We supply finished floor-care machines to a large appliance maker, who reopens the price every year.
They want a round robot vacuum cleaner that maps rooms with a lidar, for the middle of their range.

1. Volume is 50,000 a year. Cost matters at every price round, but it must not look or feel cheap.
2. It passes under furniture with 110 mm of free height and between chair legs 400 mm apart.
3. It weighs no more than 3.6 kg, so that it is easily carried upstairs.
4. Suction is 3,000 Pa. It runs on 14.4 V, draws 40 W at most, and cleans for 90 minutes on a charge.
5. It holds at least 300 ml of dirt, up to 0.2 kg, and still steers properly when full. The owner empties it without tools.
6. It travels at 0.25 m/s or more on hard floors and on rugs up to 8 mm thick.
7. It sweeps dirt out from along the skirting on at least one side.
8. It notices furniture at a push of 6 N or less, from ahead or on a front flank. It stops at stairs, and when it is picked up.
9. It charges on our existing dock: 24 V, two sprung contacts 70 mm apart, 117 mm ahead of the robot's centre, touching flat contacts 12 to 13 mm above the floor. The dock sends infrared homing beams forward.
10. The owner clears hair from the main brush and from any free-turning wheel without tools. The battery can be changed with a screwdriver.
11. It must pass household appliance safety, IEC 60335-2-2.
12. We are plastics moulders with an assembly line. We have no plastic welding, and people assemble by hand with electric screwdrivers.

The designer's answer:

**1. What the brief fixes**

- The loaded robot weighs 3.2 + 0.2 = 3.4 kg, or 33 N.
- If a rug drags with a fifth of the weight, the wheels must push with 6.7 N.
- The dock fixes two contacts in the nose.
- The hard part is the plan view. Wheels, brush, bin, fan and battery all want the same disc.

**2. A 345 mm disc that turns on the spot**

Two driven wheels stand on the centre line, 230 mm apart, so the body turns within its own outline. The lidar sits over the same centre, so turning doesn't shift its viewpoint. An off-centre lidar would free the middle, but would swing at every turn.

From front to rear come the caster and contacts, the battery under the main board, the main brush between the wheels, the bin, and the fan.

In height, the brush trough tops out at 42.5 mm and rises to about 48 when the brush floats up. Above it the scanner starts at 54, looks out between 77.2 and 90.3, and its cap ends at 98.5.

**3. Bin from the top, fan behind it**

A drawer in the rear wall is the alternative. It would need a curved back and would push the fan aside. A straight bin, 216 x 53 mm, lifts out from above instead. A loose top panel on four pairs of magnets covers it, with no hinge or latch.

About 65 mm remains between the bin's well and the rear wall, and the 62 mm fan scroll fills it. The impeller is therefore only 50 mm across and must turn at 26,000 rpm. Its tip runs at π x 0.05 x 433 = 68 m/s, and 1.2 x 68² = 5.5 kPa is the ideal rise, of which we need about half. A larger, slower fan would be quieter but would cost bin depth.

**4. Keeping the nose down**

A rear caster would take the floor of the fan duct, so the caster goes in front. A full bin then tries to lift it. Two sintered steel weights, 0.26 kg together, stand in the nose. I estimate the empty centre of mass at 13 mm ahead of the axle, to be confirmed by weighing.

- Empty robot: 3.2 x 13 = 42 kg mm forward, of which the weights give 0.26 x 141 = 37.
- Full bin: 0.2 x 70 = 14 kg mm rearward.
- With the weights, 28 remains, which is 2.2 N on the caster. Without them the nose lifts.

**5. Wheels that drop and report it**

Each gear case is also the swing arm, pivoted 70 mm ahead of the axle. A spring pulls its horn with 13 N at a lever of 42.5 mm, so it gives 13 x 42.5 / 70 = 7.9 N at the tyre. Each wheel carries about 13 N, once caster and main brush have taken their share, so the arm rests on its upper stop and the ride height stays fixed. Over a dip the wheel follows by 27 mm. Near the end of that drop a switch reports a lift.

**6. A brush that floats**

A fixed brush would dig into rugs or miss hard floors. This one hangs on a frame pivoted 50 mm ahead of the roller. It rises 5 mm and sinks nearly 2 mm. A 45 degree skid on its guard leads it onto a rug. A silicone bellows joins the moving throat to the bin.

**7. Drives: need against supply**

- **Wheels:** 60:1 in three stages. 85 rpm on a 68 mm tyre is 0.30 m/s. The rug asks 6.7 / 2 x 0.034 = 0.11 N m each, and the drive is rated at 0.14. At the 0.75 N m limit the last gear sees 0.75 / 0.01575 = 48 N, or 48 / (4.9 x 0.7 x 0.3) = 47 MPa at the tooth root. Acetal bears that in a jam, not continuously. The axle runs in sintered bushes.
- **Main brush:** 6.3:1, about 1,270 rpm, 0.042 N m running and 0.12 at the limit. A ball bearing carries each end.
- **Side brush:** 48:1 from a flat motor. A stall torque of 0.01 N m gives 0.48 before losses, against a limit of 0.2.
- **Fan and lidar:** bought units with their own motors and bearings.

Wheel and side brush drives share the pinion and the first gear, so three drives need fewer moulds.

**8. One bumper, down to the low edge**

The bumper reaches 85 degrees to each side and carries a lower band, so low obstacles are felt too. In one piece, the inward lips at top and bottom would trap the mould's core. The band is therefore separate, on four screws.

The bumper moves 3.5 mm back and 2 mm sideways. Its switches trip at 1.7 and 1.0 mm. Sloping stops turn a flank push into rearward motion, and the springs centre it again. Buttresses stop it before the plungers are home.

**9. Power, sensors and wiring**

Four 18650 cells give 14.4 x 2.6 = 37 Wh. Four cliff sensors, two wall sensors and the dock receivers use infrared. Harnesses leave the main board upward, with slack at the arms, brush frame and bumper. The fan's harness is clipped along the right side. No two sockets on the main board are alike except the left and right twins, so at that board hand assembly can cross only those.

**10. Making it at 50,000 a year**

- **Outer skin:** moulded PC-ABS and ABS, walls about 2.5 mm. Slides form the bumper's window, slots and lugs.
- **Chassis and bottom cover:** flame-retardant PC-ABS, because they enclose the battery.
- **Arms, wheel housings, brush frame, gear cases:** moulded PA6-GF30, for stiff shaft centres.
- **Gears:** moulded acetal, without cutting.
- **Bin and lenses:** moulded PC.
- **Tyres, blade sleeve, bellows:** pressed rubber or silicone.
- **Metal:** turned axles, headed caster stem, stamped leaf spring and contacts, sintered weights.
- **Joints:** mostly screws, snaps, presses and glue. Nothing is welded.

**11. Assembly and service**

1. Build the wheel, brush, side brush and caster modules on side benches.
2. Fit caster, wheels, cliff sensors, contacts, speaker, ducts and fan to the chassis.
3. Add the brush module and side brush drive, then the main board, weights, switches and springs.
4. Slide the bumper on from the front and screw the band to it from below.
5. Plug in and lower the upper shell, with lidar and button; eight screws from below.
6. Fit battery, bottom cover, roller, guard and side brush, then bin and top panel.

The guard snaps off to free the roller, and the caster pulls out by hand. The side brush has one screw. The battery lies behind eleven more, once the side brush is off.

**12. Check against the brief**

- Height and width: met, 98.5 mm and 345 mm. Flexible bristles reach further.
- Mass: met, 3.2 kg by estimate.
- Suction: to be tested. It is stated with the inlet shut, when no air flows: filter and ducts then take nothing from the fan's rated 3,000 Pa, and 3,000 - 0 = 3,000 remain. That leaves no margin for leaks, so it must be measured at the brush inlet, with the total within 40 W, and what leaks take must be won back at the seals.
- Power: missed as drawn. The controller must cap the total at 40 W, slowing the fan first and then cutting off a jammed drive, and that cap isn't in the model yet. Without the cap, all drives at their limits would take 6.5 x 14.4 = 94 W in a jam. Fan and drives draw 5.8 of those 6.5 A, so with them off 0.7 x 14.4 = 10 W remain. The cap costs suction meanwhile. To be tested is what it costs in normal running: fan 24, lidar 2 and about 9 W at the driven shafts leave only 5 W for losses and electronics, and these are likely to take more with small motors and gears. Then more efficient motors must be found, or suction falls.
- 90 minutes: missed at full power, where 37 / 40 h is 56 minutes. It needs an average of 25 W. That leaves the fan at most 9 of its 24 W, and at best half the suction. To be tested at that setting, since 40 W is the brief's ceiling and run time is usually stated below it. Whether the 90 minutes may be counted there must be asked of the buyer, whose answer isn't in yet. If it cleans too weakly there, 3.5 Ah cells of the same size, with a longer charge timer, allow 14.4 x 3.5 / 1.5 = 34 W.
- Dirt: met, about 350 ml, and panel, bin and lid open by hand. Steering with a full bin: to be tested, because the 2.2 N on the caster rests on an estimated centre of mass.
- Speed: met, 0.30 m/s. Rugs of 8 mm: to be tested, because the caster's fork hangs only 5.5 mm above the floor and must ride up on the edge. The side brush's hub hangs at 4 mm, and on a slanting approach meets the edge before the caster does; if it catches there, its steep rim must be bevelled or raised.
- Skirting: met on the right, where the bristles pass the side by 5.5 mm.
- Push of 6 N: to be tested. Coils 1.0, leaf 0.4 and two switches up to 3.0 make 4.4 N, before the coils' own rise and, on a flank, friction at the sloping stops. Past 6 N, lighter switches are needed.
- Stairs: missed as drawn. The front sensors look only 17 mm ahead of the caster's contact, which is 57 ms at full speed and too little to count on. They must move forward until the loaded robot stops before its caster reaches the edge; how far has to be measured, and the bumper's band, with the two screws right in front of them, must give way there. New places for sensors and screws have to be worked out together.
- Pick-up: met, by a switch above each arm, which trips at 19.4 of the arm's 22 degrees.
- Dock: met for the contacts, 70 mm apart, 117 mm ahead of the centre and 12.4 mm above the floor. The charger is laid out for 24 V. Homing on its beams is to be tested.
- Tool-free cleaning and battery change: met in layout. The pulls that free guard and caster are to be tested.
- Safety standard: to be tested. Price: not costed, and due before release. Look and feel: to be judged on the first mouldings.

Weak spots I accept: the underside is at 12 mm, so a higher sill trips the bumper. The fast fan may be loud. The nose weights are dead weight.

I haven't yet put the advanced cliff sensors or the 40 W cap into the model that follows. They hold up its release.

design.py (build123d, millimetres) builds the pieces and their assembly, and ends with product, the parts list, where each made piece names the folder of its shop programs. Its other words: bodies: what moves as one, the first standing still; joins: how the copies of a body hold; joints: a tree, each at 0 in the pose drawn; stops: copies that meet at the end of a range; couples: gears, screws, belts and cables; followers: pushed along until they touch; rolls: how it runs on the floor; springs: their two ends; cables: drawn only; order: each copy with the way it comes from, and how far; show: about six seconds of the product at work; along: threaded on before the wire is fixed; bends: pressed aside as the other moves; limbs: a latch, tab or flap that bends as part of its piece; yearly: how many are made in a year; spec: the ratings, loads, sizes and flows of such a product; drives: what moves each axis; tools: tool points with their payload. Part 1 of 4:

FILE: design.py
"""Lidar robot vacuum cleaner. It drives toward -y; its left side is +x."""
import functools
import math

from build123d import *


# Body
BODY_R = 172.5
SKIN_DRAFT = 2.2
SKIN = 2.5  # wall of what shows
WALL = 2.0  # wall of what is hidden
PLATE = 2.4  # wall of the large flats: deck, chassis floor, bottom cover, bin
DRAFT = 1.0
RIB_DRAFT = 0.6
LAND = 7.0  # the longest bore that is moulded without draft
PRESS = 0.08  # interference of a seat in plastics
UNDER_Z = 12.0  # ground clearance
SEAM_Z = 23.0
SEAM = 0.4
TOP_Z = 76.0
DECK_Z = 73.6  # the top panel lies on the deck
CEILING_Z = DECK_Z - PLATE
DECK_R = 154.5
PANEL_R = 159.0
FLOOR_Z = 19.0  # upper face of the chassis floor
BASE_Z, COVER_Z, SPOT_Z = FLOOR_Z - PLATE, UNDER_Z + PLATE, FLOOR_Z - 1.8
BAND_ANGLE = 65.0  # of the two seams in the lower band
BAND_R, BAND_FLANK_R, BAND_FLANK_Y = 161.0, 166.0, -45.0  # inner edge of the lower band, in front and on its flanks
FRONT_R, FLANK_R, REAR_R = 163.0, 166.6, 169.3  # edge of the chassis
KERB_Z, BULKHEAD_Z = 22.5, 39.5  # walls on the chassis
POST_Z = 50.0  # where chassis and upper shell meet
POSTS = [(s * x, y) for x, y in ((30, -138), (90, -74), (128, 58), (98, 118)) for s in (1, -1)]
COVER_SCREWS = [(s * x, y) for x, y in ((22, -148), (84, -125.6), (25, -35), (148, 54), (58, 111)) for s in (1, -1)] + [(0, -100.5)]
COVER_PEG = (0, -34)
MAGNETS = [(s * x, y) for x, y in ((105, -88), (124, 80)) for s in (1, -1)]
MAGNET_D, MAGNET_SEAT, MAGNET_H, MAGNET_Z = 6.0, 6.2, 3.0, 70.4
WEIGHT, WEIGHT_AT, WEIGHT_Z = (32.0, 21.0, 33.0), (52.2, -141.5), 30.0  # counterweights
WEIGHT_HOLES, WEIGHT_GRIP = [(-10.2, 0), (10.2, 0)], 12.0
GRILLE_X, GRILLE_PITCH, GRILLE_SLOTS, GRILLE_Z = -61.0, 5.0, 7, 45.0

# Turret and button
COLLAR_R, COLLAR_BORE, COLLAR_Z = 41.4, 31.8, 77.2
CAP_R, CAP_RIM_Z, CAP_Z, CAP_DIMPLE = 36.5, 90.3, 98.5, 0.1
CAP_POST_R, CAP_POST_ANGLES = 34.1, (-120, -70, 70, 120)
BUTTON_Y, BUTTON_L, BUTTON_W = -108.0, 38.0, 27.0
FLANGE_W, FLANGE_Z, LEDGE_Z = 1.8, CEILING_Z - 1.9, DECK_Z + 1.1  # the button's flange; under the panel's rim
KEY_Z, KEY_TRAVEL, KEY_SCREW_X = 64.5, 0.25, 26.0  # top of the button board
BUTTON_PLAY = 0.4  # between flange and shell, so that the key is never held down

# Bumper; the lower band is screwed to it, and moves with it
BUMPER_END_Y = -15.0  # 85 degrees to each side
BUMPER_TRAVEL, BUMPER_SWAY = 3.5, 2.0  # it floats to the rear and to both sides
SHELL_END_Y = BUMPER_END_Y + BUMPER_TRAVEL + 0.4
HOOK_R, HOOK_Z, HOOK_ANGLE = 151.9, 65.8, 45.0
STOP_ANGLE = 40.0  # its forward stops slope so: a push on a flank also drives it back, and the springs centre it again
BAND_SCREW_R, BAND_SCREW_ANGLES, LUG_W, LUG_Z, LUG_STEEL_Z = 165.4, (-59, -23, 23, 59), 5.6, (BASE_Z - 0.4, 26.0), 71.9
TONGUE_R, TONGUE_W, TONGUE_ANGLE, STUD_R, STUD_D = 152.5, 9.0, 54.5, 156.0, 4.0  # the band's tongues and studs
WINDOW_L, WINDOW_H, WINDOW_CORNER, WINDOW_Z = 51.0, 20.0, 6.0, 48.3
SLOT_W, SLOT_H, SLOT_ANGLE = 10.0, 32.0, 65.0
BEVEL = 1.6
WINDOW_BACK, LENS_BACK = 159.0, 166.4
COIL_X, COIL_Y, COIL_Z, COIL_D, COIL_WIRE, COIL_L = 76.5, -149.5, 28.5, 5.8, 0.35, 14.0
SPIGOT_W, SPIGOT_L = 3.6, 7.0  # square; its corners grip the coil spring's end
# The bumper's switches face outward, 0.5 off its wall. They trip after 1.7 of the travel or 1.0 of the sway;
# a buttress beside each stops the wall 2.0 past the trip, and 0.5 before the plunger is home
BUMP_R, BUMP_ANGLE, BUMP_Z, BUMP_STOP = 160.1, 40.0, 25.0, 6.2
TAB_X, TAB_Z = (55.0, 125.0), 19.4  # tabs behind the lower band
GUIDE_X = 165.2
LEAF_T, LEAF_W, LEAF_BEND_R, LEAF_ANGLE, LEAF_ROOT, LEAF_ARM = 0.25, 6.0, 1.2, 9.0, 9.0, 32.3
LEAF_TAB_W, LEAF_LAND = 8.0, 3.0
LEAF_Y, LEAF_Z, LEAF_SEAT_Z, LEAF_SCREW_Y = -159.3, 27.5, 35.0, -153.6

# Screws for plastics
BIG, SMALL = 2.9, 2.2
PILOT = {BIG: 2.3, SMALL: 1.75}
CLEAR = {BIG: 3.3, SMALL: 2.6}
BOSS = {BIG: 6.5, SMALL: 5.4}
CUP = {BIG: 10.1, SMALL: 8.0}

# Motors (can, length, boss, shaft, shaft's length, screws from the axis)
WHEEL_MOTOR = dict(d=24.4, long=30.8, boss=6.5, shaft=2.0, out=9.0, screws=8.5)
BRUSH_MOTOR = dict(d=27.7, long=37.8, boss=10.0, shaft=2.3, out=12.0, screws=8.0)
SIDE_MOTOR = dict(d=32.0, long=19.5, boss=6.5, shaft=2.0, out=9.0, screws=8.5)

# Gears: 20 degree involute, their teeth and pins greased for life with PTFE grease; a stage is (module, driver's teeth, follower's teeth)
SHIFT, BACKLASH = 0.3, 0.1
FAST_STAGE, WHEEL_STAGE, SIDE_STAGE = (0.5, 12, 48), (0.7, 12, 45), (0.5, 12, 36)
IDLER_STAGE, BRUSH_FAST_STAGE, BRUSH_STAGE = (0.5, 12, 21), (0.5, 21, 44), (0.6, 21, 36)
FACE = 3.0
LEVEL = (3.0, 6.5, 10.0)  # the three planes of gears over the motor's face
PIN_D = 2.0  # the gears' pins are shut in between case and lid
IDLER_BUSH, IDLER_SHOULDER = (5.0, PIN_D + 0.03, 3.0), 0.8  # sintered bush 2 x 5 x 3: the idler loads it with 0.4 MPa m/s, of 1.6 that it bears
ARM_PIN_Z, BRUSH_PIN_Z, SIDE_PIN_Z = (2.7, 0.7), (0.7, 0.7), (1.2, 0.7)  # where they start
ARM_RIM, BOX_RIM, BOX_R, BOX_PARTING = 16.0, 14.0, 15.4, 2.5


def centres(stage):
    return stage[0] * (stage[1] + stage[2]) / 2


def ratio(stage):
    return stage[2] / stage[1]


def shafts(*stages):
    """Places of the shafts along a straight train, from its output to its motor."""
    return [sum(centres(s) for s in stages[:k]) for k in range(len(stages) + 1)]


WHEEL_TRAIN = shafts(WHEEL_STAGE, FAST_STAGE, FAST_STAGE)
SIDE_TRAIN = shafts(SIDE_STAGE, FAST_STAGE, FAST_STAGE)
BRUSH_TRAIN = shafts(BRUSH_STAGE, BRUSH_FAST_STAGE, IDLER_STAGE)

# Wheel modules
WHEEL_X, WHEEL_R, WHEEL_W, RIM_R, LUGS, LUG_H = 115.0, 34.0, 18.0, 29.0, 20, 2.4
ARM_X, ARM_SLOPE, ARM_PARTING, ARM_R = 125.5, 8.4, 6.5, (19.0, 14.6)
PIVOT_Y, PIVOT_Z, PIVOT_D, ROD_L, DROP = -70.0, 24.0, 4.0, 35.0, 22.0
HORN_X, HORN_REAR_Y = ARM_X + ARM_PARTING, -65.5
HORN_EYE, FINGER, SPRING_EYE = (-69.0, 66.5), (-73.0, 62.5), (16.0, 63.5)  # y, z
SPRING_D, SPRING_WIRE = 6.4, 0.8
WELL_X, WELL_Y, NOSE, ROOF_Z, HOOD_R = (104.0, 146.0), (-65.3, 37.0), (134.0, -76.0), 57.0, 35.1
WELL_CORNER, CORNER_WALL = 157.6, 1.2  # from the robot's middle: the corner is cut off for the wall sensor's socket
HOUSING_SCREWS = [(122, 42.4), (151.6, 20), (118, -81.4)]
DROP_SWITCH, FINGER_X = (121.5, -49.9), 119.0  # it trips at 19.4 degrees; at the stop the plunger is 1.6 past the trip, and 0.9 from home
ARM_EARS = [(-12.0, -16.5), (14.0, 19.2), (56.0, 14.9)]
AXLE_STEPS = [(5.05, -18.0, -8.3), (5.96, -8.3, 2.5), (6.05, 2.5, 12.5), (2.97, 12.5, 17.0)]  # d, from, to

# Caster
CASTER_Y, CASTER_R, TRAIL, CASTER_ROLL_R, CASTER_ROLL_W = -129.0, 20.0, 6.0, 10.0, 12.0
SOCKET_Z, STEM_D, STEM_Z, STEM_POINT, CLIP_Z = 28.2, 4.0, (21.6, 40.5), 0.4, 37.8
GRIP_RING = (4.6, 0.45)  # outside, wire: it sinks into the stem's groove when a hand pulls the caster out
FORK_Z = (5.5, 23.5)

# Main brush
ROLLER_Y, ROLLER_Z, ROLLER_R, ROLLER_X = 6.0, 19.0, 18.9, (-75.5, 77.3)
TUBE_D, TUBE_WALL, SLEEVE_D, PLUG_FLANGE, PLUG_R = 18.0, 1.5, 21.0, 2.0, 13.0
TWIST = -60.0  # the middle of each blade and strip trails its ends, so that they sweep the dirt toward the throat
STRIP_ROOT, STRIP_NECK = (10.2, 11.4, 3.6), (12.6, 2.0)  # T-root of a bristle strip: radii and width; its neck: outer radius and width
STRETCH = 0.975  # rubber is moulded so much smaller than what it grips
SLEEVE_BORE = TUBE_D * STRETCH
TROUGH_R, TROUGH_X, TROUGH_Z = 21.5, (-82.5, 82.0), 5.5
FRAME_PIVOT, FRAME_ARM_X, TRUNNION_D, SINK, FLOAT = (-44.0, 24.0), 58.0, 4.4, -2.0, 6.0
FRAME_CAP_X, FRAME_CAP_Z, FRAME_STOP_X = 69.5, 26.4, -60.0
THROAT_W, THROAT_H, THROAT_Z, THROAT_Y = 62.0, 14.0, 33.0, 33.5
BEAD, FOLD, FOLD_WALL, FOLD_AT = (1.0, 1.5), 3.9, 0.6, (2.6, 7.5)  # the throat's bead: height, width; the bellows' folds: depth, wall, places
MOUNT_X, MOUNT_EAR_X, MOUNT_Y, MOUNT_T = 38.5, 42.5, 44.6, 1.8  # the bellows frame
BRUSH_LEAN, BRUSH_SCREW_Y = 37.0, 27.2
BRUSH_EARS = [(40.0, -16.9), (1.0, -16.9), (8.0, 16.9)]
GUARD_SNAP_X = 45.0
SQUARE = 5.5

# Side brush
SIDE_AT, SIDE_REACH, SIDE_ARMS, SIDE_ANGLE = (-104.0, -96.5), 74.0, 4, 21.0  # the tips sweep 6 past the body's side
HUB_Z = (4.0, 8.0, 12.0)  # foot, widest, top
SIDE_HEADING, SIDE_Z = -23.0, FLOOR_Z + BOX_RIM + WALL
SIDE_EARS, SIDE_FEET = [(-14.6, 8.5), (5.0, -16.9), (58.9, 0)], [(38.0, 18.9), (20.0, -18.9)]

# Bin and air
BIN_X, BIN_Y, BIN_Z, LID_Z, BIN_CORNER = 108.0, (47.0, 100.0), 69.7, 71.0, 7.0
LID_GASKET_T, LID_GASKET_W = 2.0, 3.2
WELL_SPLIT_Z = 47.0
FILTER_W, FILTER_H, FILTER_Y, FILTER_Z = 100.0, 44.5, (80.0, 91.0), FLOOR_Z + PLATE + 2
SEAL_W, SEAL_T, SEAL_GAP = 3.0, 6.0, 1.85  # the filter's foam is squeezed by 25 to 38 % along its sides, by 33 % under it
FILTER_CAP_Y, FILTER_CAP_T = 97.1, 1.9
OUTLET_W, OUTLET_H, OUTLET_Z = 62.0, 10.0, 29.0
BIN_BARB_Z, BIN_MAGNET, LATCH_SWING = 58.5, (-86.0, 54.6), 7.0
BIN_MAGNET_SLOT = (MAGNET_D + 0.3, MAGNET_H + 0.3)  # at its mouth
BIN_HINGE_X, BIN_HINGE, BIN_PIN_L, KNUCKLE_W, KNUCKLE_R, LID_SWING = 57.0, (102.4, 67.2), 16.0, 9.0, 2.2, 182.0
BIN_PIN_SEAT, BIN_PIN_BORE = PIN_D, PIN_D + 0.25  # a coiled spring pin grips the moulded seat without cracking it
DUCT_X, DUCT_Y, DUCT_Z = 38.0, (101.4, 160.0), 39.0
FAN_Y, FAN_R, FAN_Z, FAN_H, FAN_INLET = 135.5, 31.0, 41.0, 20.0, 28.0
FAN_SCREWS, FAN_SEAT_Z, FAN_SHOULDER = [(40, 116), (-40, 116), (34.5, 153)], 44.0, (4.0, 4.0)
SNOUT_X, SNOUT_Y = -42.0, (140.0, 156.0)
EXHAUST_X, EXHAUST_Y, EXHAUST_REAR, EXHAUST_Z = (-82.0, -39.5), 126.0, (143.2, 160.2), 64.0
EXHAUST_SCREWS = [(-60, 123.8), (-84.2, 133)]

# Lidar
HEAD_R, HEAD_Z = 31.0, (66.5, 93.0)
LIDAR_Z, LIDAR_EAR_Z, LIDAR_MOTOR_Y = 54.0, 63.0, -47.0
LIDAR_SCREWS = [(s * x, y) for x, y in ((30, -33), (37, 25)) for s in (1, -1)]
BELT_D, BELT_Z, HEAD_PULLEY, MOTOR_PULLEY = 1.5, 68.7, 60.0, 12.0

# Electrics
BAY_X, BAY_Y, BAY_Z = (-55.3, 79.3), (-93.3, -54.7), 34.8
NICHE_X, NICHE_Y, PLUG_AT, PLUG = (13.0, 53.0), -40.0, (37.0, -47.5), (14.0, 6.0)  # the battery's plug hangs in a niche of the bay
PACK = (133.0, 37.0, 19.0)
BOARD_T, SENSOR_T, BOARD_Z = 1.6, 1.0, 44.0
BOARD_OUTLINE = [(-80, -63, 3), (-80, -95, 3), (-39, -95, 3), (-39, -130, 3), (66, -130, 3), (80, -116, 3), (80, -63, 3)]
BOARD_SCREWS = [(-50, -80), (66, -80), (-24, -102), (56, -113)]
# JST plugs: pitch, length over the end pins, the two sides from the pins, height of the header and with its plug, amps a pin
JST = {"ZH": (1.5, 3.0, (1.3, -2.2), 4.5, 5.6, 1), "PH": (2.0, 3.9, (1.7, -2.8), 6.0, 8.0, 2), "XH": (2.5, 4.9, (2.35, -3.4), 7.0, 9.8, 3), "VH": (3.96, 3.9, (2.0, -4.8), 10.9, 16.5, 10)}
# Sockets on the main board: family, pins, middle, turn. No two are alike but for the left and right twins, so no plug can go astray.
SOCKETS = {"battery": ("VH", 3, 59, -68, 0), "brush": ("XH", 2, 22, -67.5, 0), "dock": ("XH", 3, 34, -125, 0), "fan": ("XH", 4, -62, -67.5, 0), "speaker": ("ZH", 2, 52, -125.5, 0),
           "side brush": ("PH", 2, -56, -90.5, 0), "bin": ("PH", 3, -46, -67.5, 0), "button": ("PH", 4, 18, -125.5, 0), "lidar": ("PH", 5, -24, -67.5, 0), "front": ("PH", 6, -18, -125.5, 0),
           "left wheel": ("PH", 8, 75.5, -78, 90), "right wheel": ("PH", 8, -76, -78, 90), "left sensors": ("PH", 11, 75.5, -101, 90), "right sensors": ("PH", 11, -34.5, -116, 90)}
SENSOR_SOCKET, SENSOR_SOCKET_X = (6.3, 5.0, 2.9), -4.0  # JST SH, side entry, with its plug; where it starts on the board's back
KEY_BOARD, FRONT_BOARD, SENSOR_BOARD = (60.0, 22.0), (56.0, 18.0), (18.0, 9.0)
FRONT_PEG_X, FRONT_BAFFLE_X = 25.6, (-14.0, 0.0, 14.0)
CLIFF_R, CLIFF_ANGLE, CLIFF_SIDE = 150.0, 21.0, (156.0, -14.0)
PAD_X, PAD_Y, PAD_SIZE, PAD_T, PAD_Z, PAD_LEG = 35.0, -117.0, 18.0, 0.4, 12.8, (5.0, 12.0)
PAD_CORNER, PAD_EYE = 1.5, (1.6, 2.0)  # the solder eye, and its distance from the leg's end
SPEAKER_AT = (99.0, -99.0)
# Long-stroke switch with sliding contacts. From its pegs, the plunger is free at 9.2, trips at 8.4 +- 0.3, and is home at 5.9
SWITCH_L, SWITCH_T, SWITCH_BACK, SWITCH_FRONT, SWITCH_PITCH, SWITCH_TAGS = 13.3, 5.3, 1.5, 5.5, 8.3, (-2.5, 2.5)
PLUNGER_D, PLUNGER_FREE, PLUNGER_HOME = 2.2, 9.2, 5.9
SENSOR_PITCH = 8.0  # from lamp to receiver
SENSOR_FORKS, FAN_FORKS = [(156.0, y, 27.0) for y in (-48, -32)], [(-119.0, y, 44.0) for y in (67.85, 90.85)]  # where harnesses are clipped
BENCH = 30.0  # how far a side opening's tool reaches out


def sin(angle):
    return math.sin(math.radians(angle))


def cos(angle):
    return math.cos(math.radians(angle))


def tan(angle):
    return math.tan(math.radians(angle))


def skin_r(z, inset=0.0):
    """Radius of the side wall at height z."""
    return BODY_R - inset - (z - SEAM_Z) * tan(SKIN_DRAFT)


def ahead(r, angle):
    """The place at radius r, so many degrees to the left of straight ahead."""
    return r * sin(angle), -r * cos(angle)


def swung(point, pivot, angle):
    """Where a point (y, z) goes when it turns about +x."""
    y, z = point[0] - pivot[0], point[1] - pivot[1]
    return pivot[0] + y * cos(angle) - z * sin(angle), pivot[1] + y * sin(angle) + z * cos(angle)


def facing(angle, r, z):
    """A plane on the body's side: x level, y up, z outward."""
    return Plane(origin=(*ahead(r, angle), z), x_dir=(cos(angle), sin(angle), 0), z_dir=(sin(angle), -cos(angle), 0))


def arm_plane(side):
    """Origin on the axle, x toward the motor, z outward."""
    return Plane(origin=(side * ARM_X, 0, WHEEL_R), x_dir=(0, -cos(ARM_SLOPE), sin(ARM_SLOPE)), z_dir=(side, 0, 0))


def within(plane, y, z):
    """A point of the side view in a gear case's own plane."""
    point = plane.to_local_coords(Vector(plane.origin.X, y, z))
    return point.X, point.Y


BRUSH_PLANE = Plane(origin=(TROUGH_X[1], ROLLER_Y, ROLLER_Z), x_dir=(0, -sin(BRUSH_LEAN), cos(BRUSH_LEAN)), z_dir=(1, 0, 0))
SIDE_PLANE = Plane(origin=(*SIDE_AT, SIDE_Z), x_dir=(cos(SIDE_HEADING), sin(SIDE_HEADING), 0), z_dir=(0, 0, -1))
REARWARD = Plane(origin=(0, 0, 0), x_dir=(-1, 0, 0), z_dir=(0, 1, 0))  # x to the right side, y up, z to the rear
BAND_SCREWS = [ahead(BAND_SCREW_R, a) for a in BAND_SCREW_ANGLES]
CAP_POSTS = [ahead(CAP_POST_R, a) for a in CAP_POST_ANGLES]
BAND_STUDS = [ahead(STUD_R, s * TONGUE_ANGLE) for s in (1, -1)]
CLIFFS = [Location((*ahead(CLIFF_R, s * CLIFF_ANGLE), 0), s * CLIFF_ANGLE + 90 + 90 * s) for s in (1, -1)] + [Location((s * CLIFF_SIDE[0], CLIFF_SIDE[1], 0), -90) for s in (1, -1)]  # x points the way of the lead
BUMP_SEATS = [Location((*ahead(BUMP_R, s * BUMP_ANGLE), 0), s * BUMP_ANGLE + 180) for s in (1, -1)]  # y points outward
PADS = [(s * PAD_X, PAD_Y) for s in (1, -1)]
WEIGHTS = [(s * WEIGHT_AT[0], WEIGHT_AT[1]) for s in (1, -1)]
WEIGHT_SCREWS = [(x + dx, y + dy) for x, y in WEIGHTS for dx, dy in WEIGHT_HOLES]
BIN_LATCH, BIN_HINGES = Location((0, BIN_Y[0]), 180), [Pos(s * BIN_HINGE_X, BIN_Y[1]) for s in (1, -1)]  # y points out of the bin's wall
ON_FLOOR = (Align.CENTER, Align.CENTER, Align.MIN)


# ---------------------------------------------------------------- sketches and features
def outline(*corners):
    """A closed sketch through corners (x, y) or (x, y, radius)."""
    points = [c[:2] for c in corners]
    if sum(a[0] * b[1] - a[1] * b[0] for a, b in zip(points, points[1:] + points[:1])) < 0:
        points.reverse()
    with BuildSketch() as sketch:
        Polygon(*points, align=None)
        for x, y, radius in (c for c in corners if len(c) > 2 and c[2]):
            fillet(sketch.vertices().sort_by_distance((x, y, 0))[0], radius)
    return sketch.face()


def rect(x0, x1, y0, y1, radius=0):
    with BuildSketch() as sketch:
        with Locations(((x0 + x1) / 2, (y0 + y1) / 2)):
            if radius:
                RectangleRounded(abs(x1 - x0), abs(y1 - y0), radius)
            else:
                Rectangle(abs(x1 - x0), abs(y1 - y0))
    return sketch.face()


def centred(length, width, radius=0, at=(0, 0)):
    return rect(at[0] - length / 2, at[0] + length / 2, at[1] - width / 2, at[1] + width / 2, radius)


def disc(d, at=(0, 0)):
    with BuildSketch() as sketch:
        with Locations(at):
            Circle(d / 2)
    return sketch.face()


def pill(length, width, turn=0):
    with BuildSketch() as sketch:
        SlotOverall(length, width, rotation=turn)
    return sketch.face()


def pear(r0, r1, length):
    """Two circles on the x axis and their tangents."""
    c = (r0 - r1) / length
    s = math.sqrt(1 - c * c)
    with BuildSketch() as sketch:
        with BuildLine():
            ThreePointArc((r0 * c, r0 * s), (-r0, 0), (r0 * c, -r0 * s))
            Line((r0 * c, -r0 * s), (length + r1 * c, -r1 * s))
            ThreePointArc((length + r1 * c, -r1 * s), (length + r1, 0), (length + r1 * c, r1 * s))
            Line((length + r1 * c, r1 * s), (r0 * c, r0 * s))
        make_face()
    return sketch.face()


def prism(sketch, z0, z1, draft=DRAFT, on=Plane.XY):
    """The sketch extruded from z0, where it is widest, to z1."""
    way = (0, 0, abs(z1 - z0))
    solid = Solid.extrude_taper(sketch, way, draft) if draft else Solid.extrude(sketch, way)
    return (solid if z1 > z0 else solid.mirror(Plane.XY)).moved(on.location * Pos(0, 0, z0))


def pad(sketch, z0, z1, draft=DRAFT, on=Plane.XY):
    add(prism(sketch, z0, z1, draft, on))


def pocket(sketch, z0, z1, draft=DRAFT, on=Plane.XY):
    add(prism(sketch, z0, z1, draft, on), mode=Mode.SUBTRACT)


def parted(sketch, z0, z, z1, draft=DRAFT):
    """A pad that is widest at the parting z."""
    add([prism(sketch, z, z0, draft), prism(sketch, z, z1, draft)])


def hole(d, z0, z1, at=(0, 0), on=Plane.XY, lead=0.0):
    """A straight hole from z0 to z1, with a lead-in chamfer at z0."""
    way = math.copysign(lead, z1 - z0)
    mouth = [(d / 2 + lead, z0), (d / 2, z0 + way)] if lead else [(d / 2, z0)]
    add(turned((0, z0), *mouth, (d / 2, z1), (0, z1)).moved(on.location * Pos(*at)), mode=Mode.SUBTRACT)


def seat(d, z0, z1, at=(0, 0), lead=0.4):
    """A deep moulded bore: drafted from its mouth z0, and straight over the land before z1."""
    way, more = math.copysign(1, z1 - z0), (abs(z1 - z0) - LAND) * tan(RIB_DRAFT)
    add(turned((0, z0), (d / 2 + more + lead, z0), (d / 2 + more, z0 + way * lead), (d / 2, z1 - way * LAND), (d / 2, z1), (0, z1)).moved(Pos(*at)), mode=Mode.SUBTRACT)


def turned(*corners, arc=360):
    """A section (r, z) revolved about z; a part of a ring lies evenly to both sides of -y."""
    solid = Solid.revolve(Plane.XZ * outline(*corners), arc, Axis.Z)
    return solid if arc == 360 else solid.rotate(Axis.Z, -90 - arc / 2)


def screw_boss(size, z0, z1, depth, draft=RIB_DRAFT):
    """A boss from its root z0 to z1, with the pilot hole of a thread-forming screw."""
    pad(disc(BOSS[size]), z0, z1, draft)
    pilot(size, z1, z1 - math.copysign(depth, z1 - z0))


def pilot(size, z0, z1):
    """The cored hole of a thread-forming screw that enters at z0."""
    pocket(disc(PILOT[size]), z0, z1, RIB_DRAFT)


def gear_outline(module, teeth, shift, turn=0):
    """Involute teeth; one points along turn."""
    pitch = module * teeth / 2
    base, tip, root = pitch * cos(20), pitch + module * (1 + shift), pitch - module * (1.25 - shift)
    involute = lambda r: math.sqrt(max((r / base) ** 2 - 1, 0)) - math.acos(min(base / r, 1))
    half = lambda r: (module * (math.pi / 2 + 2 * shift * tan(20)) - BACKLASH / 2) / (2 * pitch) + involute(pitch) - involute(r)
    start, edges = max(base, root), []
    for k in range(teeth):
        middle = math.radians(turn) + 2 * math.pi * k / teeth
        at = lambda r, side, step=0: Vector(r * math.cos(middle + step + side * half(r)), r * math.sin(middle + step + side * half(r)))
        for side in (-1, 1):
            edges.append(Edge.make_three_point_arc(at(start, side), at((start + tip) / 2, side), at(tip, side)))
            if root < base:
                edges.append(Edge.make_line(at(root, side), at(start, side)))
        edges += [Edge.make_line(at(tip, -1), at(tip, 1)), Edge.make_line(at(root, 1), at(root, -1, 2 * math.pi / teeth))]
    face = Face(Wire(edges))
    return face if face.normal_at().Z > 0 else -face


def driver_teeth(stage):
    return gear_outline(stage[0], stage[1], SHIFT, 180)


def follower_teeth(stage, shift=-SHIFT):
    return gear_outline(stage[0], stage[2], shift, 180 / stage[2])


# ---------------------------------------------------------------- the skin
def make_top_panel():
    with BuildPart() as panel:
        add(turned((COLLAR_R + 0.5, DECK_Z), (DECK_R - 1, DECK_Z), (DECK_R - 0.2, LEDGE_Z), (PANEL_R, LEDGE_Z), (PANEL_R, TOP_Z, 0.9), (COLLAR_R + 0.5, TOP_Z, 0.6)))
        with Locations((0, BUTTON_Y)):
            pocket(pill(BUTTON_L + 1, BUTTON_W + 1), TOP_Z, DECK_Z, 0)
        with Locations(*MAGNETS):  # cups for the magnets
            pad(disc(MAGNET_D + 2.8), DECK_Z, MAGNET_Z, 3)
            hole(MAGNET_SEAT, MAGNET_Z, MAGNET_Z + MAGNET_H, lead=0.3)
    return panel.part


def shell_room():
    """The room under the upper shell."""
    return turned((0, SEAM_Z + SEAM / 2), (skin_r(SEAM_Z, SKIN), SEAM_Z + SEAM / 2), (skin_r(72.6, SKIN), 72.6, 1), (PANEL_R + 1, 69.2), (HOOK_R + 0.4, 69.2), (HOOK_R + 0.3, CEILING_Z), (0, CEILING_Z))


def grille_slots():
    """Exhaust slots in the rear wall"""
    return [prism(Pos(-GRILLE_X + GRILLE_PITCH * (k - (GRILLE_SLOTS - 1) / 2), GRILLE_Z) * pill(24, 2.6, 90), BODY_R + BENCH, 146 + 2.1 * (GRILLE_SLOTS - 1 - k), 0, REARWARD) for k in range(GRILLE_SLOTS)]


def bin_outline(more=0.0):
    return rect(-BIN_X - more, BIN_X + more, BIN_Y[0] - more, BIN_Y[1] + more, BIN_CORNER + more)


def make_upper_shell():
    foot = SEAM_Z + SEAM / 2
    with BuildPart() as shell:
        add(turned((HOOK_R - 2, foot), (BODY_R, foot), (skin_r(TOP_Z), TOP_Z, 3.6), (166.6, TOP_Z), (166.5, 74.1), (PANEL_R + 0.5, 71.3), (DECK_R + 0.1, 71.3), (DECK_R, DECK_Z), (HOOK_R - 2, DECK_Z)))
        add(shell_room(), mode=Mode.SUBTRACT)
        pocket(rect(-200, 200, -200, SHELL_END_Y + 0.9), TOP_Z, foot)  # the bumper takes the front half
        pad(disc(2 * DECK_R), CEILING_Z, DECK_Z, 0)
        # rib that the bumper hooks behind, with its three stops
        add(turned((HOOK_R + 0.4, CEILING_Z), (HOOK_R + 0.5, HOOK_Z + 2.1), (DECK_R - 0.1, HOOK_Z + 2.1), (DECK_R, CEILING_Z), arc=2 * HOOK_ANGLE + 2))
        add([turned((HOOK_R, CEILING_Z), (HOOK_R, HOOK_Z + 2.9), (HOOK_R + 0.6, HOOK_Z + 2.3), (HOOK_R + 1, CEILING_Z), arc=2).rotate(Axis.Z, a) for a in (-STOP_ANGLE, 0, STOP_ANGLE)])
        # collar round the turret
        add(turned((0, DECK_Z), (COLLAR_R, DECK_Z), (COLLAR_R - 0.1, TOP_Z + 0.2, 0.6), (CAP_R + 1.1, TOP_Z + 0.2), (CAP_R + 0.8, COLLAR_Z, 0.5), (0, COLLAR_Z)))
        add(turned((0, CEILING_Z), (COLLAR_R - WALL, CEILING_Z), (COLLAR_R - WALL - 0.1, DECK_Z + 0.6), (CAP_R + 0.4, COLLAR_Z - SKIN), (0, COLLAR_Z - SKIN)), mode=Mode.SUBTRACT)
        hole(2 * COLLAR_BORE, COLLAR_Z, CEILING_Z)
        with Locations(*CAP_POSTS):
            hole(CLEAR[SMALL], COLLAR_Z, CEILING_Z)
        # upper half of the bin's well
        split = WELL_SPLIT_Z + 0.2
        pad(bin_outline(0.7 + WALL), CEILING_Z, split, RIB_DRAFT)
        with Locations(BIN_LATCH, *BIN_HINGES):  # room for the lid's latch and hinges
            pad(rect(-8.8 - WALL, 8.8 + WALL, 1.2, 5.4 + WALL), CEILING_Z, BIN_BARB_Z - 7, RIB_DRAFT)
            pocket(rect(-8.8, 8.8, -0.2, 5.4), DECK_Z, BIN_BARB_Z - 5, RIB_DRAFT)
        pocket(bin_outline(0.7), DECK_Z, split, RIB_DRAFT)
        with Locations((0, BUTTON_Y)):
            pocket(pill(BUTTON_L + 0.4, BUTTON_W + 0.4), DECK_Z, CEILING_Z, 0)
        # stiffening ribs, bosses and the brush frame's upper stop
        ribs = [centred(length, 1.4, at=(0, y)) for length, y in ((190, -84), (132, -128))] + [rect(-86, 44, -68.7, -67.3)] + [centred(1.4, 94, at=(x, -90)) for x in (44, -44)]
        ribs += [centred(1.4, 84, at=(-44, 2)), centred(1.4, 46, at=(30, 125)), centred(1.4, 32, at=(70, 118)), centred(1.4, 108, at=(142, 0)), centred(1.4, 108, at=(-142, 0))]
        add([prism(rib, CEILING_Z, CEILING_Z - 3.4) for rib in ribs + [rect(s * 44, s * 147, 37.8, 39.2) for s in (1, -1)]])
        add(turned((143.4, CEILING_Z), (145.6, CEILING_Z), (145.5, 64.5), (143.5, 64.5), arc=100))  # skirt behind the bumper
        with Locations(*POSTS):
            screw_boss(BIG, CEILING_Z, POST_Z, 20)
        with Locations(*LIDAR_SCREWS):
            screw_boss(BIG, CEILING_Z, LIDAR_EAR_Z, CEILING_Z - LIDAR_EAR_Z)
        with Locations((KEY_SCREW_X, BUTTON_Y), (-KEY_SCREW_X, BUTTON_Y)):
            screw_boss(SMALL, CEILING_Z, KEY_Z, CEILING_Z - KEY_Z)
        with Locations(*[(s * DROP_SWITCH[0], DROP_SWITCH[1] - 2.5) for s in (1, -1)]):  # keep the drop switches on their pegs
            pad(centred(9, 1.4), CEILING_Z, ROOF_Z + WALL + SWITCH_T + 0.3)
        stop_y, stop_z = swung((ROLLER_Y + 4, TROUGH_TOP), FRAME_PIVOT, FLOAT)
        with Locations((FRAME_STOP_X, stop_y - 4.25)):
            add([prism(centred(*size), CEILING_Z, stop_z, RIB_DRAFT) for size in ((9, 1.8), (1.8, 9))])
        # wells for the top panel's cups, each with a magnet in its floor
        with Locations(*MAGNETS):
            pad(disc(MAGNET_D + 7), CEILING_Z, MAGNET_Z - 2.2, 3)
            pad(disc(MAGNET_D + 3.4), MAGNET_Z - 2.2, MAGNET_Z - MAGNET_H - 1.8, 3)
            pocket(disc(MAGNET_D + 3.4), DECK_Z, MAGNET_Z - 0.2, 3)
            hole(MAGNET_SEAT, MAGNET_Z - 0.2, MAGNET_Z - 0.2 - MAGNET_H, lead=0.3)
        add(grille_slots(), mode=Mode.SUBTRACT)
    return shell.part


TRIM_SECTION = ((PANEL_R + 0.5, 71.3), (166.3, 74.02), (166.3, 75.8), (PANEL_R + 0.5, 73.1))


def make_trim_strip():
    with BuildPart() as strip:
        add(turned(*TRIM_SECTION))
        pocket(rect(-200, 200, -200, SHELL_END_Y + 1.4), TOP_Z, 71)
    return strip.part


def make_lidar_cap():
    with BuildPart() as cap:
        add(turned((0, CAP_Z), (CAP_R - 0.15, CAP_Z, 1.5), (CAP_R, CAP_RIM_Z), (CAP_R - WALL, CAP_RIM_Z), (CAP_R - WALL - 0.1, CAP_Z - SKIN), (0, CAP_Z - SKIN)))
        with Locations(*[Location((*at, 0), a) for at, a in zip(CAP_POSTS, CAP_POST_ANGLES)]):
            pad(centred(5.6, 4.7, 1.6), CAP_RIM_Z, COLLAR_Z, 0.5)  # posts, stout enough for their screws
            pad(rect(-2.9, 2.9, -1.8, 2.45, 1.2), CAP_Z - SKIN, CAP_RIM_Z, 0.5)
            pilot(SMALL, COLLAR_Z, COLLAR_Z + 12)
        pocket(disc(3), CAP_Z, CAP_Z - CAP_DIMPLE, 30)  # gate dimple
    return cap.part


def make_button():
    with BuildPart() as button:
        pad(pill(BUTTON_L, BUTTON_W), CEILING_Z - BUTTON_PLAY, TOP_Z)
        fillet(button.faces().sort_by(Axis.Z)[-1].edges(), 0.7)
        pad(pill(BUTTON_L + 2 * FLANGE_W, BUTTON_W + 2 * FLANGE_W), FLANGE_Z, CEILING_Z - BUTTON_PLAY, 0)
        pocket(pill(BUTTON_L - 3, BUTTON_W - 3), FLANGE_Z, TOP_Z - 1.6)
        add([prism(centred(*size), TOP_Z - 1.6, KEY_Z + TACT_SWITCH_H) for size in ((5, 1.2), (1.2, 5))])  # stem
        with Locations(*[(s * BUTTON_L / 2, 0) for s in (1, -1)]):  # legs that take a hard push off the key
            pad(centred(1.3, 5), FLANGE_Z, KEY_Z + KEY_TRAVEL + 0.4)
    return button.part


def bumper_room():
    """The room behind the bumper."""
    foot = SEAM_Z + SEAM / 2
    return turned((0, foot), (skin_r(SEAM_Z, SKIN), foot), (skin_r(73.1, SKIN), 73.1, 3.3), (PANEL_R + 1, 72.1), (PANEL_R + 0.85, HOOK_Z), (0, HOOK_Z))


def window_outline(more=0.0):
    return centred(WINDOW_L + 2 * more, WINDOW_H + 2 * more, WINDOW_CORNER + more)


def slot_outline(more=0.0):
    return pill(SLOT_H + 2 * more, SLOT_W + 2 * more, 90)


BUMPER_OPENINGS = [(0, window_outline), (SLOT_ANGLE, slot_outline), (-SLOT_ANGLE, slot_outline)]


def slot_sweep(side, more=-0.02, behind=0.2):
    """A slot, drawn out along x from behind the bumper's wall."""
    wall = facing(side * SLOT_ANGLE, skin_r(WINDOW_Z, SKIN + behind), WINDOW_Z).location * Rot(-SKIN_DRAFT, 0, 0)
    return Solid.extrude(wall * slot_outline(more), (side * 3 * BENCH, 0, 0))


def inner_y(x, z):
    """The bumper's inner face."""
    return -math.sqrt(skin_r(z, SKIN) ** 2 - x * x)


def tab_y(x):
    """Rear edge of the rib over a tab; it meets a buttress of the chassis at the end of the travel."""
    return -math.sqrt(FRONT_R ** 2 - (x - 0.6) ** 2) - BUMPER_TRAVEL


def lug_span(angle, more):
    """From where to where along x a lug for the lower band reaches."""
    ends = BAND_SCREW_R * sin(abs(angle)) - LUG_W / 2 - more, skin_r(SEAM_Z, SKIN) * sin(abs(angle)) + LUG_W / 2 * cos(angle) + more
    return [math.copysign(x, angle) for x in ends]


def lug_steel(angle):
    """The steel over a lug leaves to the rear, through a notch in the bumper's lip."""
    taper = (BENCH + BODY_R * cos(angle)) * tan(0.5)
    bar = prism(rect(*[-x for x in lug_span(angle, 0.4 + taper)], LUG_Z[1] - taper, LUG_STEEL_Z + taper), BENCH, -BODY_R * cos(angle) - 4, 0.5, REARWARD)
    return bar & (bumper_room() + prism(disc(2 * PANEL_R + 4), LUG_Z[0], TOP_Z, 0) + prism(rect(-BODY_R, BODY_R, 0, BENCH), LUG_Z[0], TOP_Z, 0))


def make_bumper():
    foot, root, end = SEAM_Z + SEAM / 2, 74.0, BUMPER_END_Y - 3
    lean = lambda z: (root - z) * tan(0.5)
    # upright ribs (x, rear edge): seats of the coil springs, and over the tabs
    ribs = [(COIL_X, COIL_Y + lean(COIL_Z)), (COIL_X - 5.2, COIL_Y + 2.4), (COIL_X + 5.2, COIL_Y + 2.4)] + [(x, tab_y(x) + lean(foot)) for x in TAB_X]
    with BuildPart() as room:
        add(bumper_room())
        add([prism(rect(s * x - 1, s * x + 1, y - 14, y), root, foot, 0.5) for x, y in ribs for s in (1, -1)], mode=Mode.SUBTRACT)
        add([prism(rect(s * (GUIDE_X + BUMPER_SWAY - lean(foot)), s * BODY_R, end - 1.1, end + 1.1), root, foot, 0.5) for s in (1, -1)], mode=Mode.SUBTRACT)
        add([prism(rect(*lug_span(a, 0.2), -BODY_R, 0), root, LUG_STEEL_Z - 0.5, 0) for a in BAND_SCREW_ANGLES], mode=Mode.SUBTRACT)
    with BuildPart() as bumper:
        add(turned((PANEL_R - 1, foot), (BODY_R, foot), (skin_r(75.4), 75.4, 5.5), (PANEL_R - 0.85, 73.9), (PANEL_R - 1, HOOK_Z)))
        add(room.part, mode=Mode.SUBTRACT)
        pocket(rect(-200, 200, BUMPER_END_Y - 0.9, 200), TOP_Z, foot)
        # hooked lip under the deck's edge
        add(turned((PANEL_R, HOOK_Z), (PANEL_R, HOOK_Z + 1.8), (HOOK_R, HOOK_Z + 1.8), (HOOK_R, HOOK_Z + 4.2), (HOOK_R - 0.4, HOOK_Z + 4.6), (HOOK_R - 1.7, HOOK_Z + 4.6), (HOOK_R - 1.8, HOOK_Z), arc=2 * HOOK_ANGLE))
        # tabs that take a blow on the lower band, and lugs for its screws
        add([prism(rect(s * x - 0.55, s * x + 0.55, -math.sqrt((BODY_R - 2.6) ** 2 - (x + 0.55) ** 2), tab_y(x) - 0.5), foot, TAB_Z) for x in TAB_X for s in (1, -1)])
        add([prism(rect(s * (GUIDE_X + BUMPER_SWAY + 0.1), s * math.sqrt((BODY_R - 2.6) ** 2 - (end - 0.6) ** 2), end - 0.6, end + 0.6), foot, TAB_Z) for s in (1, -1)])
        for angle in BAND_SCREW_ANGLES:
            with Locations(Location((*ahead(BAND_SCREW_R, angle), 0), angle)):
                pad(rect(-LUG_W / 2, LUG_W / 2, BAND_SCREW_R - BODY_R + 1.5, 0), LUG_Z[1], foot, 0)
                screw_boss(SMALL, LUG_Z[1], LUG_Z[0], 8.4)
        add([lug_steel(a) for a in BAND_SCREW_ANGLES], mode=Mode.SUBTRACT)
        for angle, sketch in BUMPER_OPENINGS:
            pocket(sketch(), 4, -8, 0, facing(angle, BODY_R, WINDOW_Z))
            middle = facing(angle, skin_r(WINDOW_Z), WINDOW_Z).origin
            mouths = [wire for face in bumper.faces() for wire in face.inner_wires() if (wire.center(CenterOf.MASS) - middle).length < 4]
            chamfer(max(mouths, key=lambda wire: wire.center(CenterOf.MASS).dot(middle)).edges(), BEVEL)
        add([slot_sweep(side) for side in (1, -1)], mode=Mode.SUBTRACT)  # the slots' hidden throats open along x
    return bumper.part


def pane(sketch, back):
    """A dark pane that follows the bumper's curve, as a shallow cup. z points outward from its rim."""
    wall = lambda inset: turned((0, 20), (skin_r(20, inset), 20), (skin_r(75, inset), 75), (0, 75)).rotate(Axis.Z, 90).moved(facing(0, back, WINDOW_Z).location.inverse())
    return prism(sketch(-0.05), 0, BODY_R - back) & wall(1.5), prism(sketch(-1.35), 0, BODY_R - back) & wall(3.0)


def make_front_window():
    outside, inside = pane(window_outline, WINDOW_BACK)
    with BuildPart() as window:
        add(outside)
        # ears that bear on the bumper's inner face, pegs for the board
        ear = -inner_y(WINDOW_L / 2 + 3, WINDOW_Z + 1.3) - WINDOW_BACK
        add([prism(rect(s * (WINDOW_L / 2 - 3), s * (WINDOW_L / 2 + 3), -1.3, 1.3), 0, ear) for s in (1, -1)])
        add(inside, mode=Mode.SUBTRACT)
        with Locations((FRONT_PEG_X, 0), (-FRONT_PEG_X, 0)):
            pad(disc(1.8), 0, -2.2, 0)
    return window.part


def make_wall_lens():
    outside, inside = pane(slot_outline, LENS_BACK)
    with BuildPart() as lens:
        add(outside)
        ear = -inner_y(1.5, WINDOW_Z - SLOT_H / 2) - LENS_BACK
        pad(rect(-1.5, 1.5, 1 - SLOT_H / 2, -2.5 - SLOT_H / 2), 0, ear)  # stop on the bumper's inner face
        add(inside, mode=Mode.SUBTRACT)
    return lens.part


def dish_room():
    """The room in the lower band and the bottom cover."""
    return turned((0, COVER_Z), (BODY_R - 2.7, COVER_Z, 2), (BODY_R - 2.4, SEAM_Z - SEAM / 2), (0, SEAM_Z - SEAM / 2))


def dish(inset=0.0):
    """The outside of the lower band and the bottom cover."""
    return turned((0, UNDER_Z + inset), (BODY_R - 0.8 - inset, UNDER_Z + inset, 4 - inset), (BODY_R - 0.3 - inset, SEAM_Z - SEAM / 2), (0, SEAM_Z - SEAM / 2))


def screw_cup(size, top):
    """Sinks a screw's head, and stands on the screw's boss"""
    pad(disc(CUP[size]), COVER_Z - 0.5, top, 3)
    pocket(disc(1.9 * size + 1), UNDER_Z - 0.5, top - WALL, 3)
    hole(CLEAR[size], top - WALL, top)


def make_lower_band():
    top = LUG_Z[0]
    with BuildPart() as band:
        add(dish())
        add(dish_room(), mode=Mode.SUBTRACT)
        add(prism(rect(-200, 200, -200, BUMPER_END_Y), SEAM_Z, UNDER_Z), mode=Mode.INTERSECT)
        add([prism(rect(-0.32, 0.32, -180, -150), UNDER_Z, SEAM_Z, RIB_DRAFT).rotate(Axis.Z, s * BAND_ANGLE) - dish(SEAM) for s in (1, -1)], mode=Mode.SUBTRACT)  # seams
        hole(2 * BAND_R, UNDER_Z, SEAM_Z)
        add(prism(disc(2 * BAND_FLANK_R), UNDER_Z, SEAM_Z, 0) & prism(rect(-200, 200, BAND_FLANK_Y, 0), UNDER_Z, SEAM_Z, 0), mode=Mode.SUBTRACT)
        with Locations(*BAND_SCREWS):
            screw_cup(SMALL, top)
        # tongues that slide between cover and chassis, and studs that stop the bumper's foot in the chassis
        add([prism(rect(-TONGUE_W / 2, TONGUE_W / 2, -BAND_R - 4, -r, 1.5), COVER_Z, top, 0).rotate(Axis.Z, a) for r, a in ((TONGUE_R + 2, 0), (TONGUE_R, TONGUE_ANGLE), (TONGUE_R, -TONGUE_ANGLE))])
        with Locations(*BAND_STUDS):
            add(turned((0, top), (STUD_D / 2, top), (STUD_D / 2, FLOOR_Z), (STUD_D / 2 - 0.8, FLOOR_Z + 0.8), (0, FLOOR_Z + 0.8)))
    return band.part


def brush_opening(front):
    rear, end = ROLLER_Y + TROUGH_R + 9.5, WELL_X[0] - 3.6
    corners = [(end, rear, 2), (end, front, 2), (TROUGH_X[0] - 5, front, 2), (TROUGH_X[0] - 5, ROLLER_Y - 12, 2), (-end, ROLLER_Y - 12, 2)]
    return outline(*corners, (-end, ROLLER_Y + 12, 2), (TROUGH_X[0] - 5, ROLLER_Y + 12, 2), (TROUGH_X[0] - 5, rear, 2))


def sound_holes(z0, z1):
    with Locations(SPEAKER_AT):
        for radius, count in ((0, 1), (5, 7), (9.8, 14)):
            with PolarLocations(radius, count):
                hole(3, z0, z1)

def make_bottom_cover():
    top = COVER_Z
    with BuildPart() as cover:
        add(dish())
        add(dish_room(), mode=Mode.SUBTRACT)
        # its bevelled front edge stands back from the lower band by the bumper's stroke
        edge = lambda r: turned((0, UNDER_Z), (r - 1.2, UNDER_Z), (r, UNDER_Z + 1.2), (r, SEAM_Z), (0, SEAM_Z))
        flanks = edge(BAND_FLANK_R - BUMPER_SWAY - 0.8) & prism(rect(-200, 200, BAND_FLANK_Y + BUMPER_TRAVEL + 0.5, 0), UNDER_Z, SEAM_Z, 0)
        add(prism(rect(-200, 200, -200, SHELL_END_Y + 0.2), UNDER_Z, SEAM_Z) - edge(BAND_R - BUMPER_TRAVEL - 0.3) - flanks, mode=Mode.SUBTRACT)
        with Locations(*COVER_SCREWS):
            screw_cup(BIG, BASE_Z)
        # ribs that bear on the chassis
        add([prism(centred(length, 1.3, at=(0, y)), top, BASE_Z) for length, y in ((200, -47), (250, 48), (230, 76), (220, 100), (110, 140))])
        add([prism(centred(1.3, length, at=(s * x, 48 + length / 2)), top, BASE_Z) for length, x in ((105, 12), (85, 72), (50, 112)) for s in (1, -1)])
        # openings for wheels, brushes, caster, pads, cliff sensors and speaker
        add([prism(rect(s * WELL_X[0], s * (WELL_X[1] + 1), -54, WELL_Y[1] + 1, 4), UNDER_Z, top, 0) for s in (1, -1)], mode=Mode.SUBTRACT)
        pocket(brush_opening(RAMP_TIP[0] - 1), UNDER_Z, top, 0)
        hole(2 * CASTER_R + 2, UNDER_Z, top, (0, CASTER_Y))
        hole(23, UNDER_Z, top, SIDE_AT)
        hole(6.3, top, UNDER_Z, COVER_PEG, lead=0.5)
        with Locations(*PADS):
            pocket(centred(PAD_SIZE + 5.6, PAD_SIZE + 5.6, 2.3), UNDER_Z, top, 0)
        with Locations(*CLIFFS):
            pocket(centred(17.6, 8.2, 2.3), UNDER_Z, top, 0)
        sound_holes(UNDER_Z, top)
    return cover.part


def make_side_brush_hub():
    (foot, widest, top), tuft = HUB_Z, make_bristle_tuft()
    with BuildPart() as hub:
        add(turned((0, foot), (12, foot, 1), (12.3, widest), (11.5, top, 1.5), (0, top)))
        pocket(centred(SQUARE + 0.1, SQUARE + 0.1), top, 7.5, 0.5)
        pocket(disc(5), foot, 6, 3)
        hole(CLEAR[SMALL], 6, 7.5)
        with PolarLocations(0, SIDE_ARMS):  # it is moulded over the tufts
            add(tuft, mode=Mode.SUBTRACT)
        with PolarLocations(8.4, SIDE_ARMS, 180 / SIDE_ARMS):  # cores between them
            pocket(disc(4.4), foot, top - WALL, 3)
    return hub.part


def make_bristle_tuft():
    """Nylon bristles that fan out.  Rows: radius, height of the middle, width, depth."""
    rows = [(6.1, HUB_Z[1], 4, 2), (19, HUB_Z[1], 4, 2), (27, 7.0, 5.2, 2), (37, 4.9, 6.3, 2), (48, 2.4, 7.4, 1.8), (60, 0.85, 9.5, 1.6), (SIDE_REACH, 0.75, 12.5, 1.5)]
    with BuildPart() as tuft:
        sections = [Plane.YZ.offset(r) * centred(wide, deep, at=(0, z)) for r, z, wide, deep in rows]
        loft(sections[:2], ruled=True)
        loft(sections[1:])
        pad(centred(5, 3.2, at=(0, HUB_Z[1])), 5, 6.5, 0, Plane.YZ)  # fused root
    return tuft.part


# ---------------------------------------------------------------- chassis
def on_side_drive(x, y):
    point = SIDE_PLANE.from_local_coords((x, y, 0))
    return point.X, point.Y


def both_sides(points):
    return [(s * x, y) for s in (1, -1) for x, y in points]


FLOOR_SCREWS = both_sides(HOUSING_SCREWS) + FAN_SCREWS + EXHAUST_SCREWS + [on_side_drive(*at) for at in SIDE_FEET]


def bay_outline(more):
    (x0, x1), (y0, y1), (n0, n1), r = BAY_X, BAY_Y, NICHE_X, 2 + more
    niche = [(n1 + more, y1 + more), (n1 + more, NICHE_Y + more, r), (n0 - more, NICHE_Y + more, r), (n0 - more, y1 + more)]
    return outline((x0 - more, y0 - more, r), (x1 + more, y0 - more, r), (x1 + more, y1 + more, r), *niche, (x0 - more, y1 + more, r))


SWITCH_HOOKS = [place * Pos(0, 1) * Rot(0, 0, -90 * s) for place, s in zip(BUMP_SEATS, (1, -1))]  # y points to the switch's front end
COIL_SEATS = [Pos(s * COIL_X, COIL_Y + COIL_L) for s in (1, -1)]


def hook_taper():
    return prism(rect(-3.1, 3.1, SWITCH_L / 2 - 1.6, 14), BASE_Z, BUMP_Z + 10, 3)


def hook_window():
    """The steel that forms the barb of a switch's hook comes up through this window."""
    return hook_taper() & prism(rect(-8, 8, 0, SWITCH_L / 2 + 0.35), BASE_Z, BUMP_Z + SWITCH_T + 0.1)


def spigot_window():
    """And so does the steel under a coil spring's spigot."""
    return prism(rect(-SPIGOT_W / 2 - 0.7, SPIGOT_W / 2 + 0.7, -SPIGOT_L - 0.7, 1), BASE_Z, COIL_Z - SPIGOT_W / 2, 3) & prism(rect(-8, 8, -12, 0.25), BASE_Z, COIL_Z, RIB_DRAFT)


def stud_window():
    """A stud of the lower band floats in it, and rests in its V."""
    tip, x, rear = -(STUD_D / 2 + 0.03) / cos(STOP_ANGLE), STUD_D / 2 + BUMPER_SWAY + 0.3, STUD_D / 2 + BUMPER_TRAVEL + 0.4
    return outline((0, tip, 1.5), *[(s * x, y, 1.5) for s in (1, -1) for y in (tip + x * tan(STOP_ANGLE), rear)[::s]])
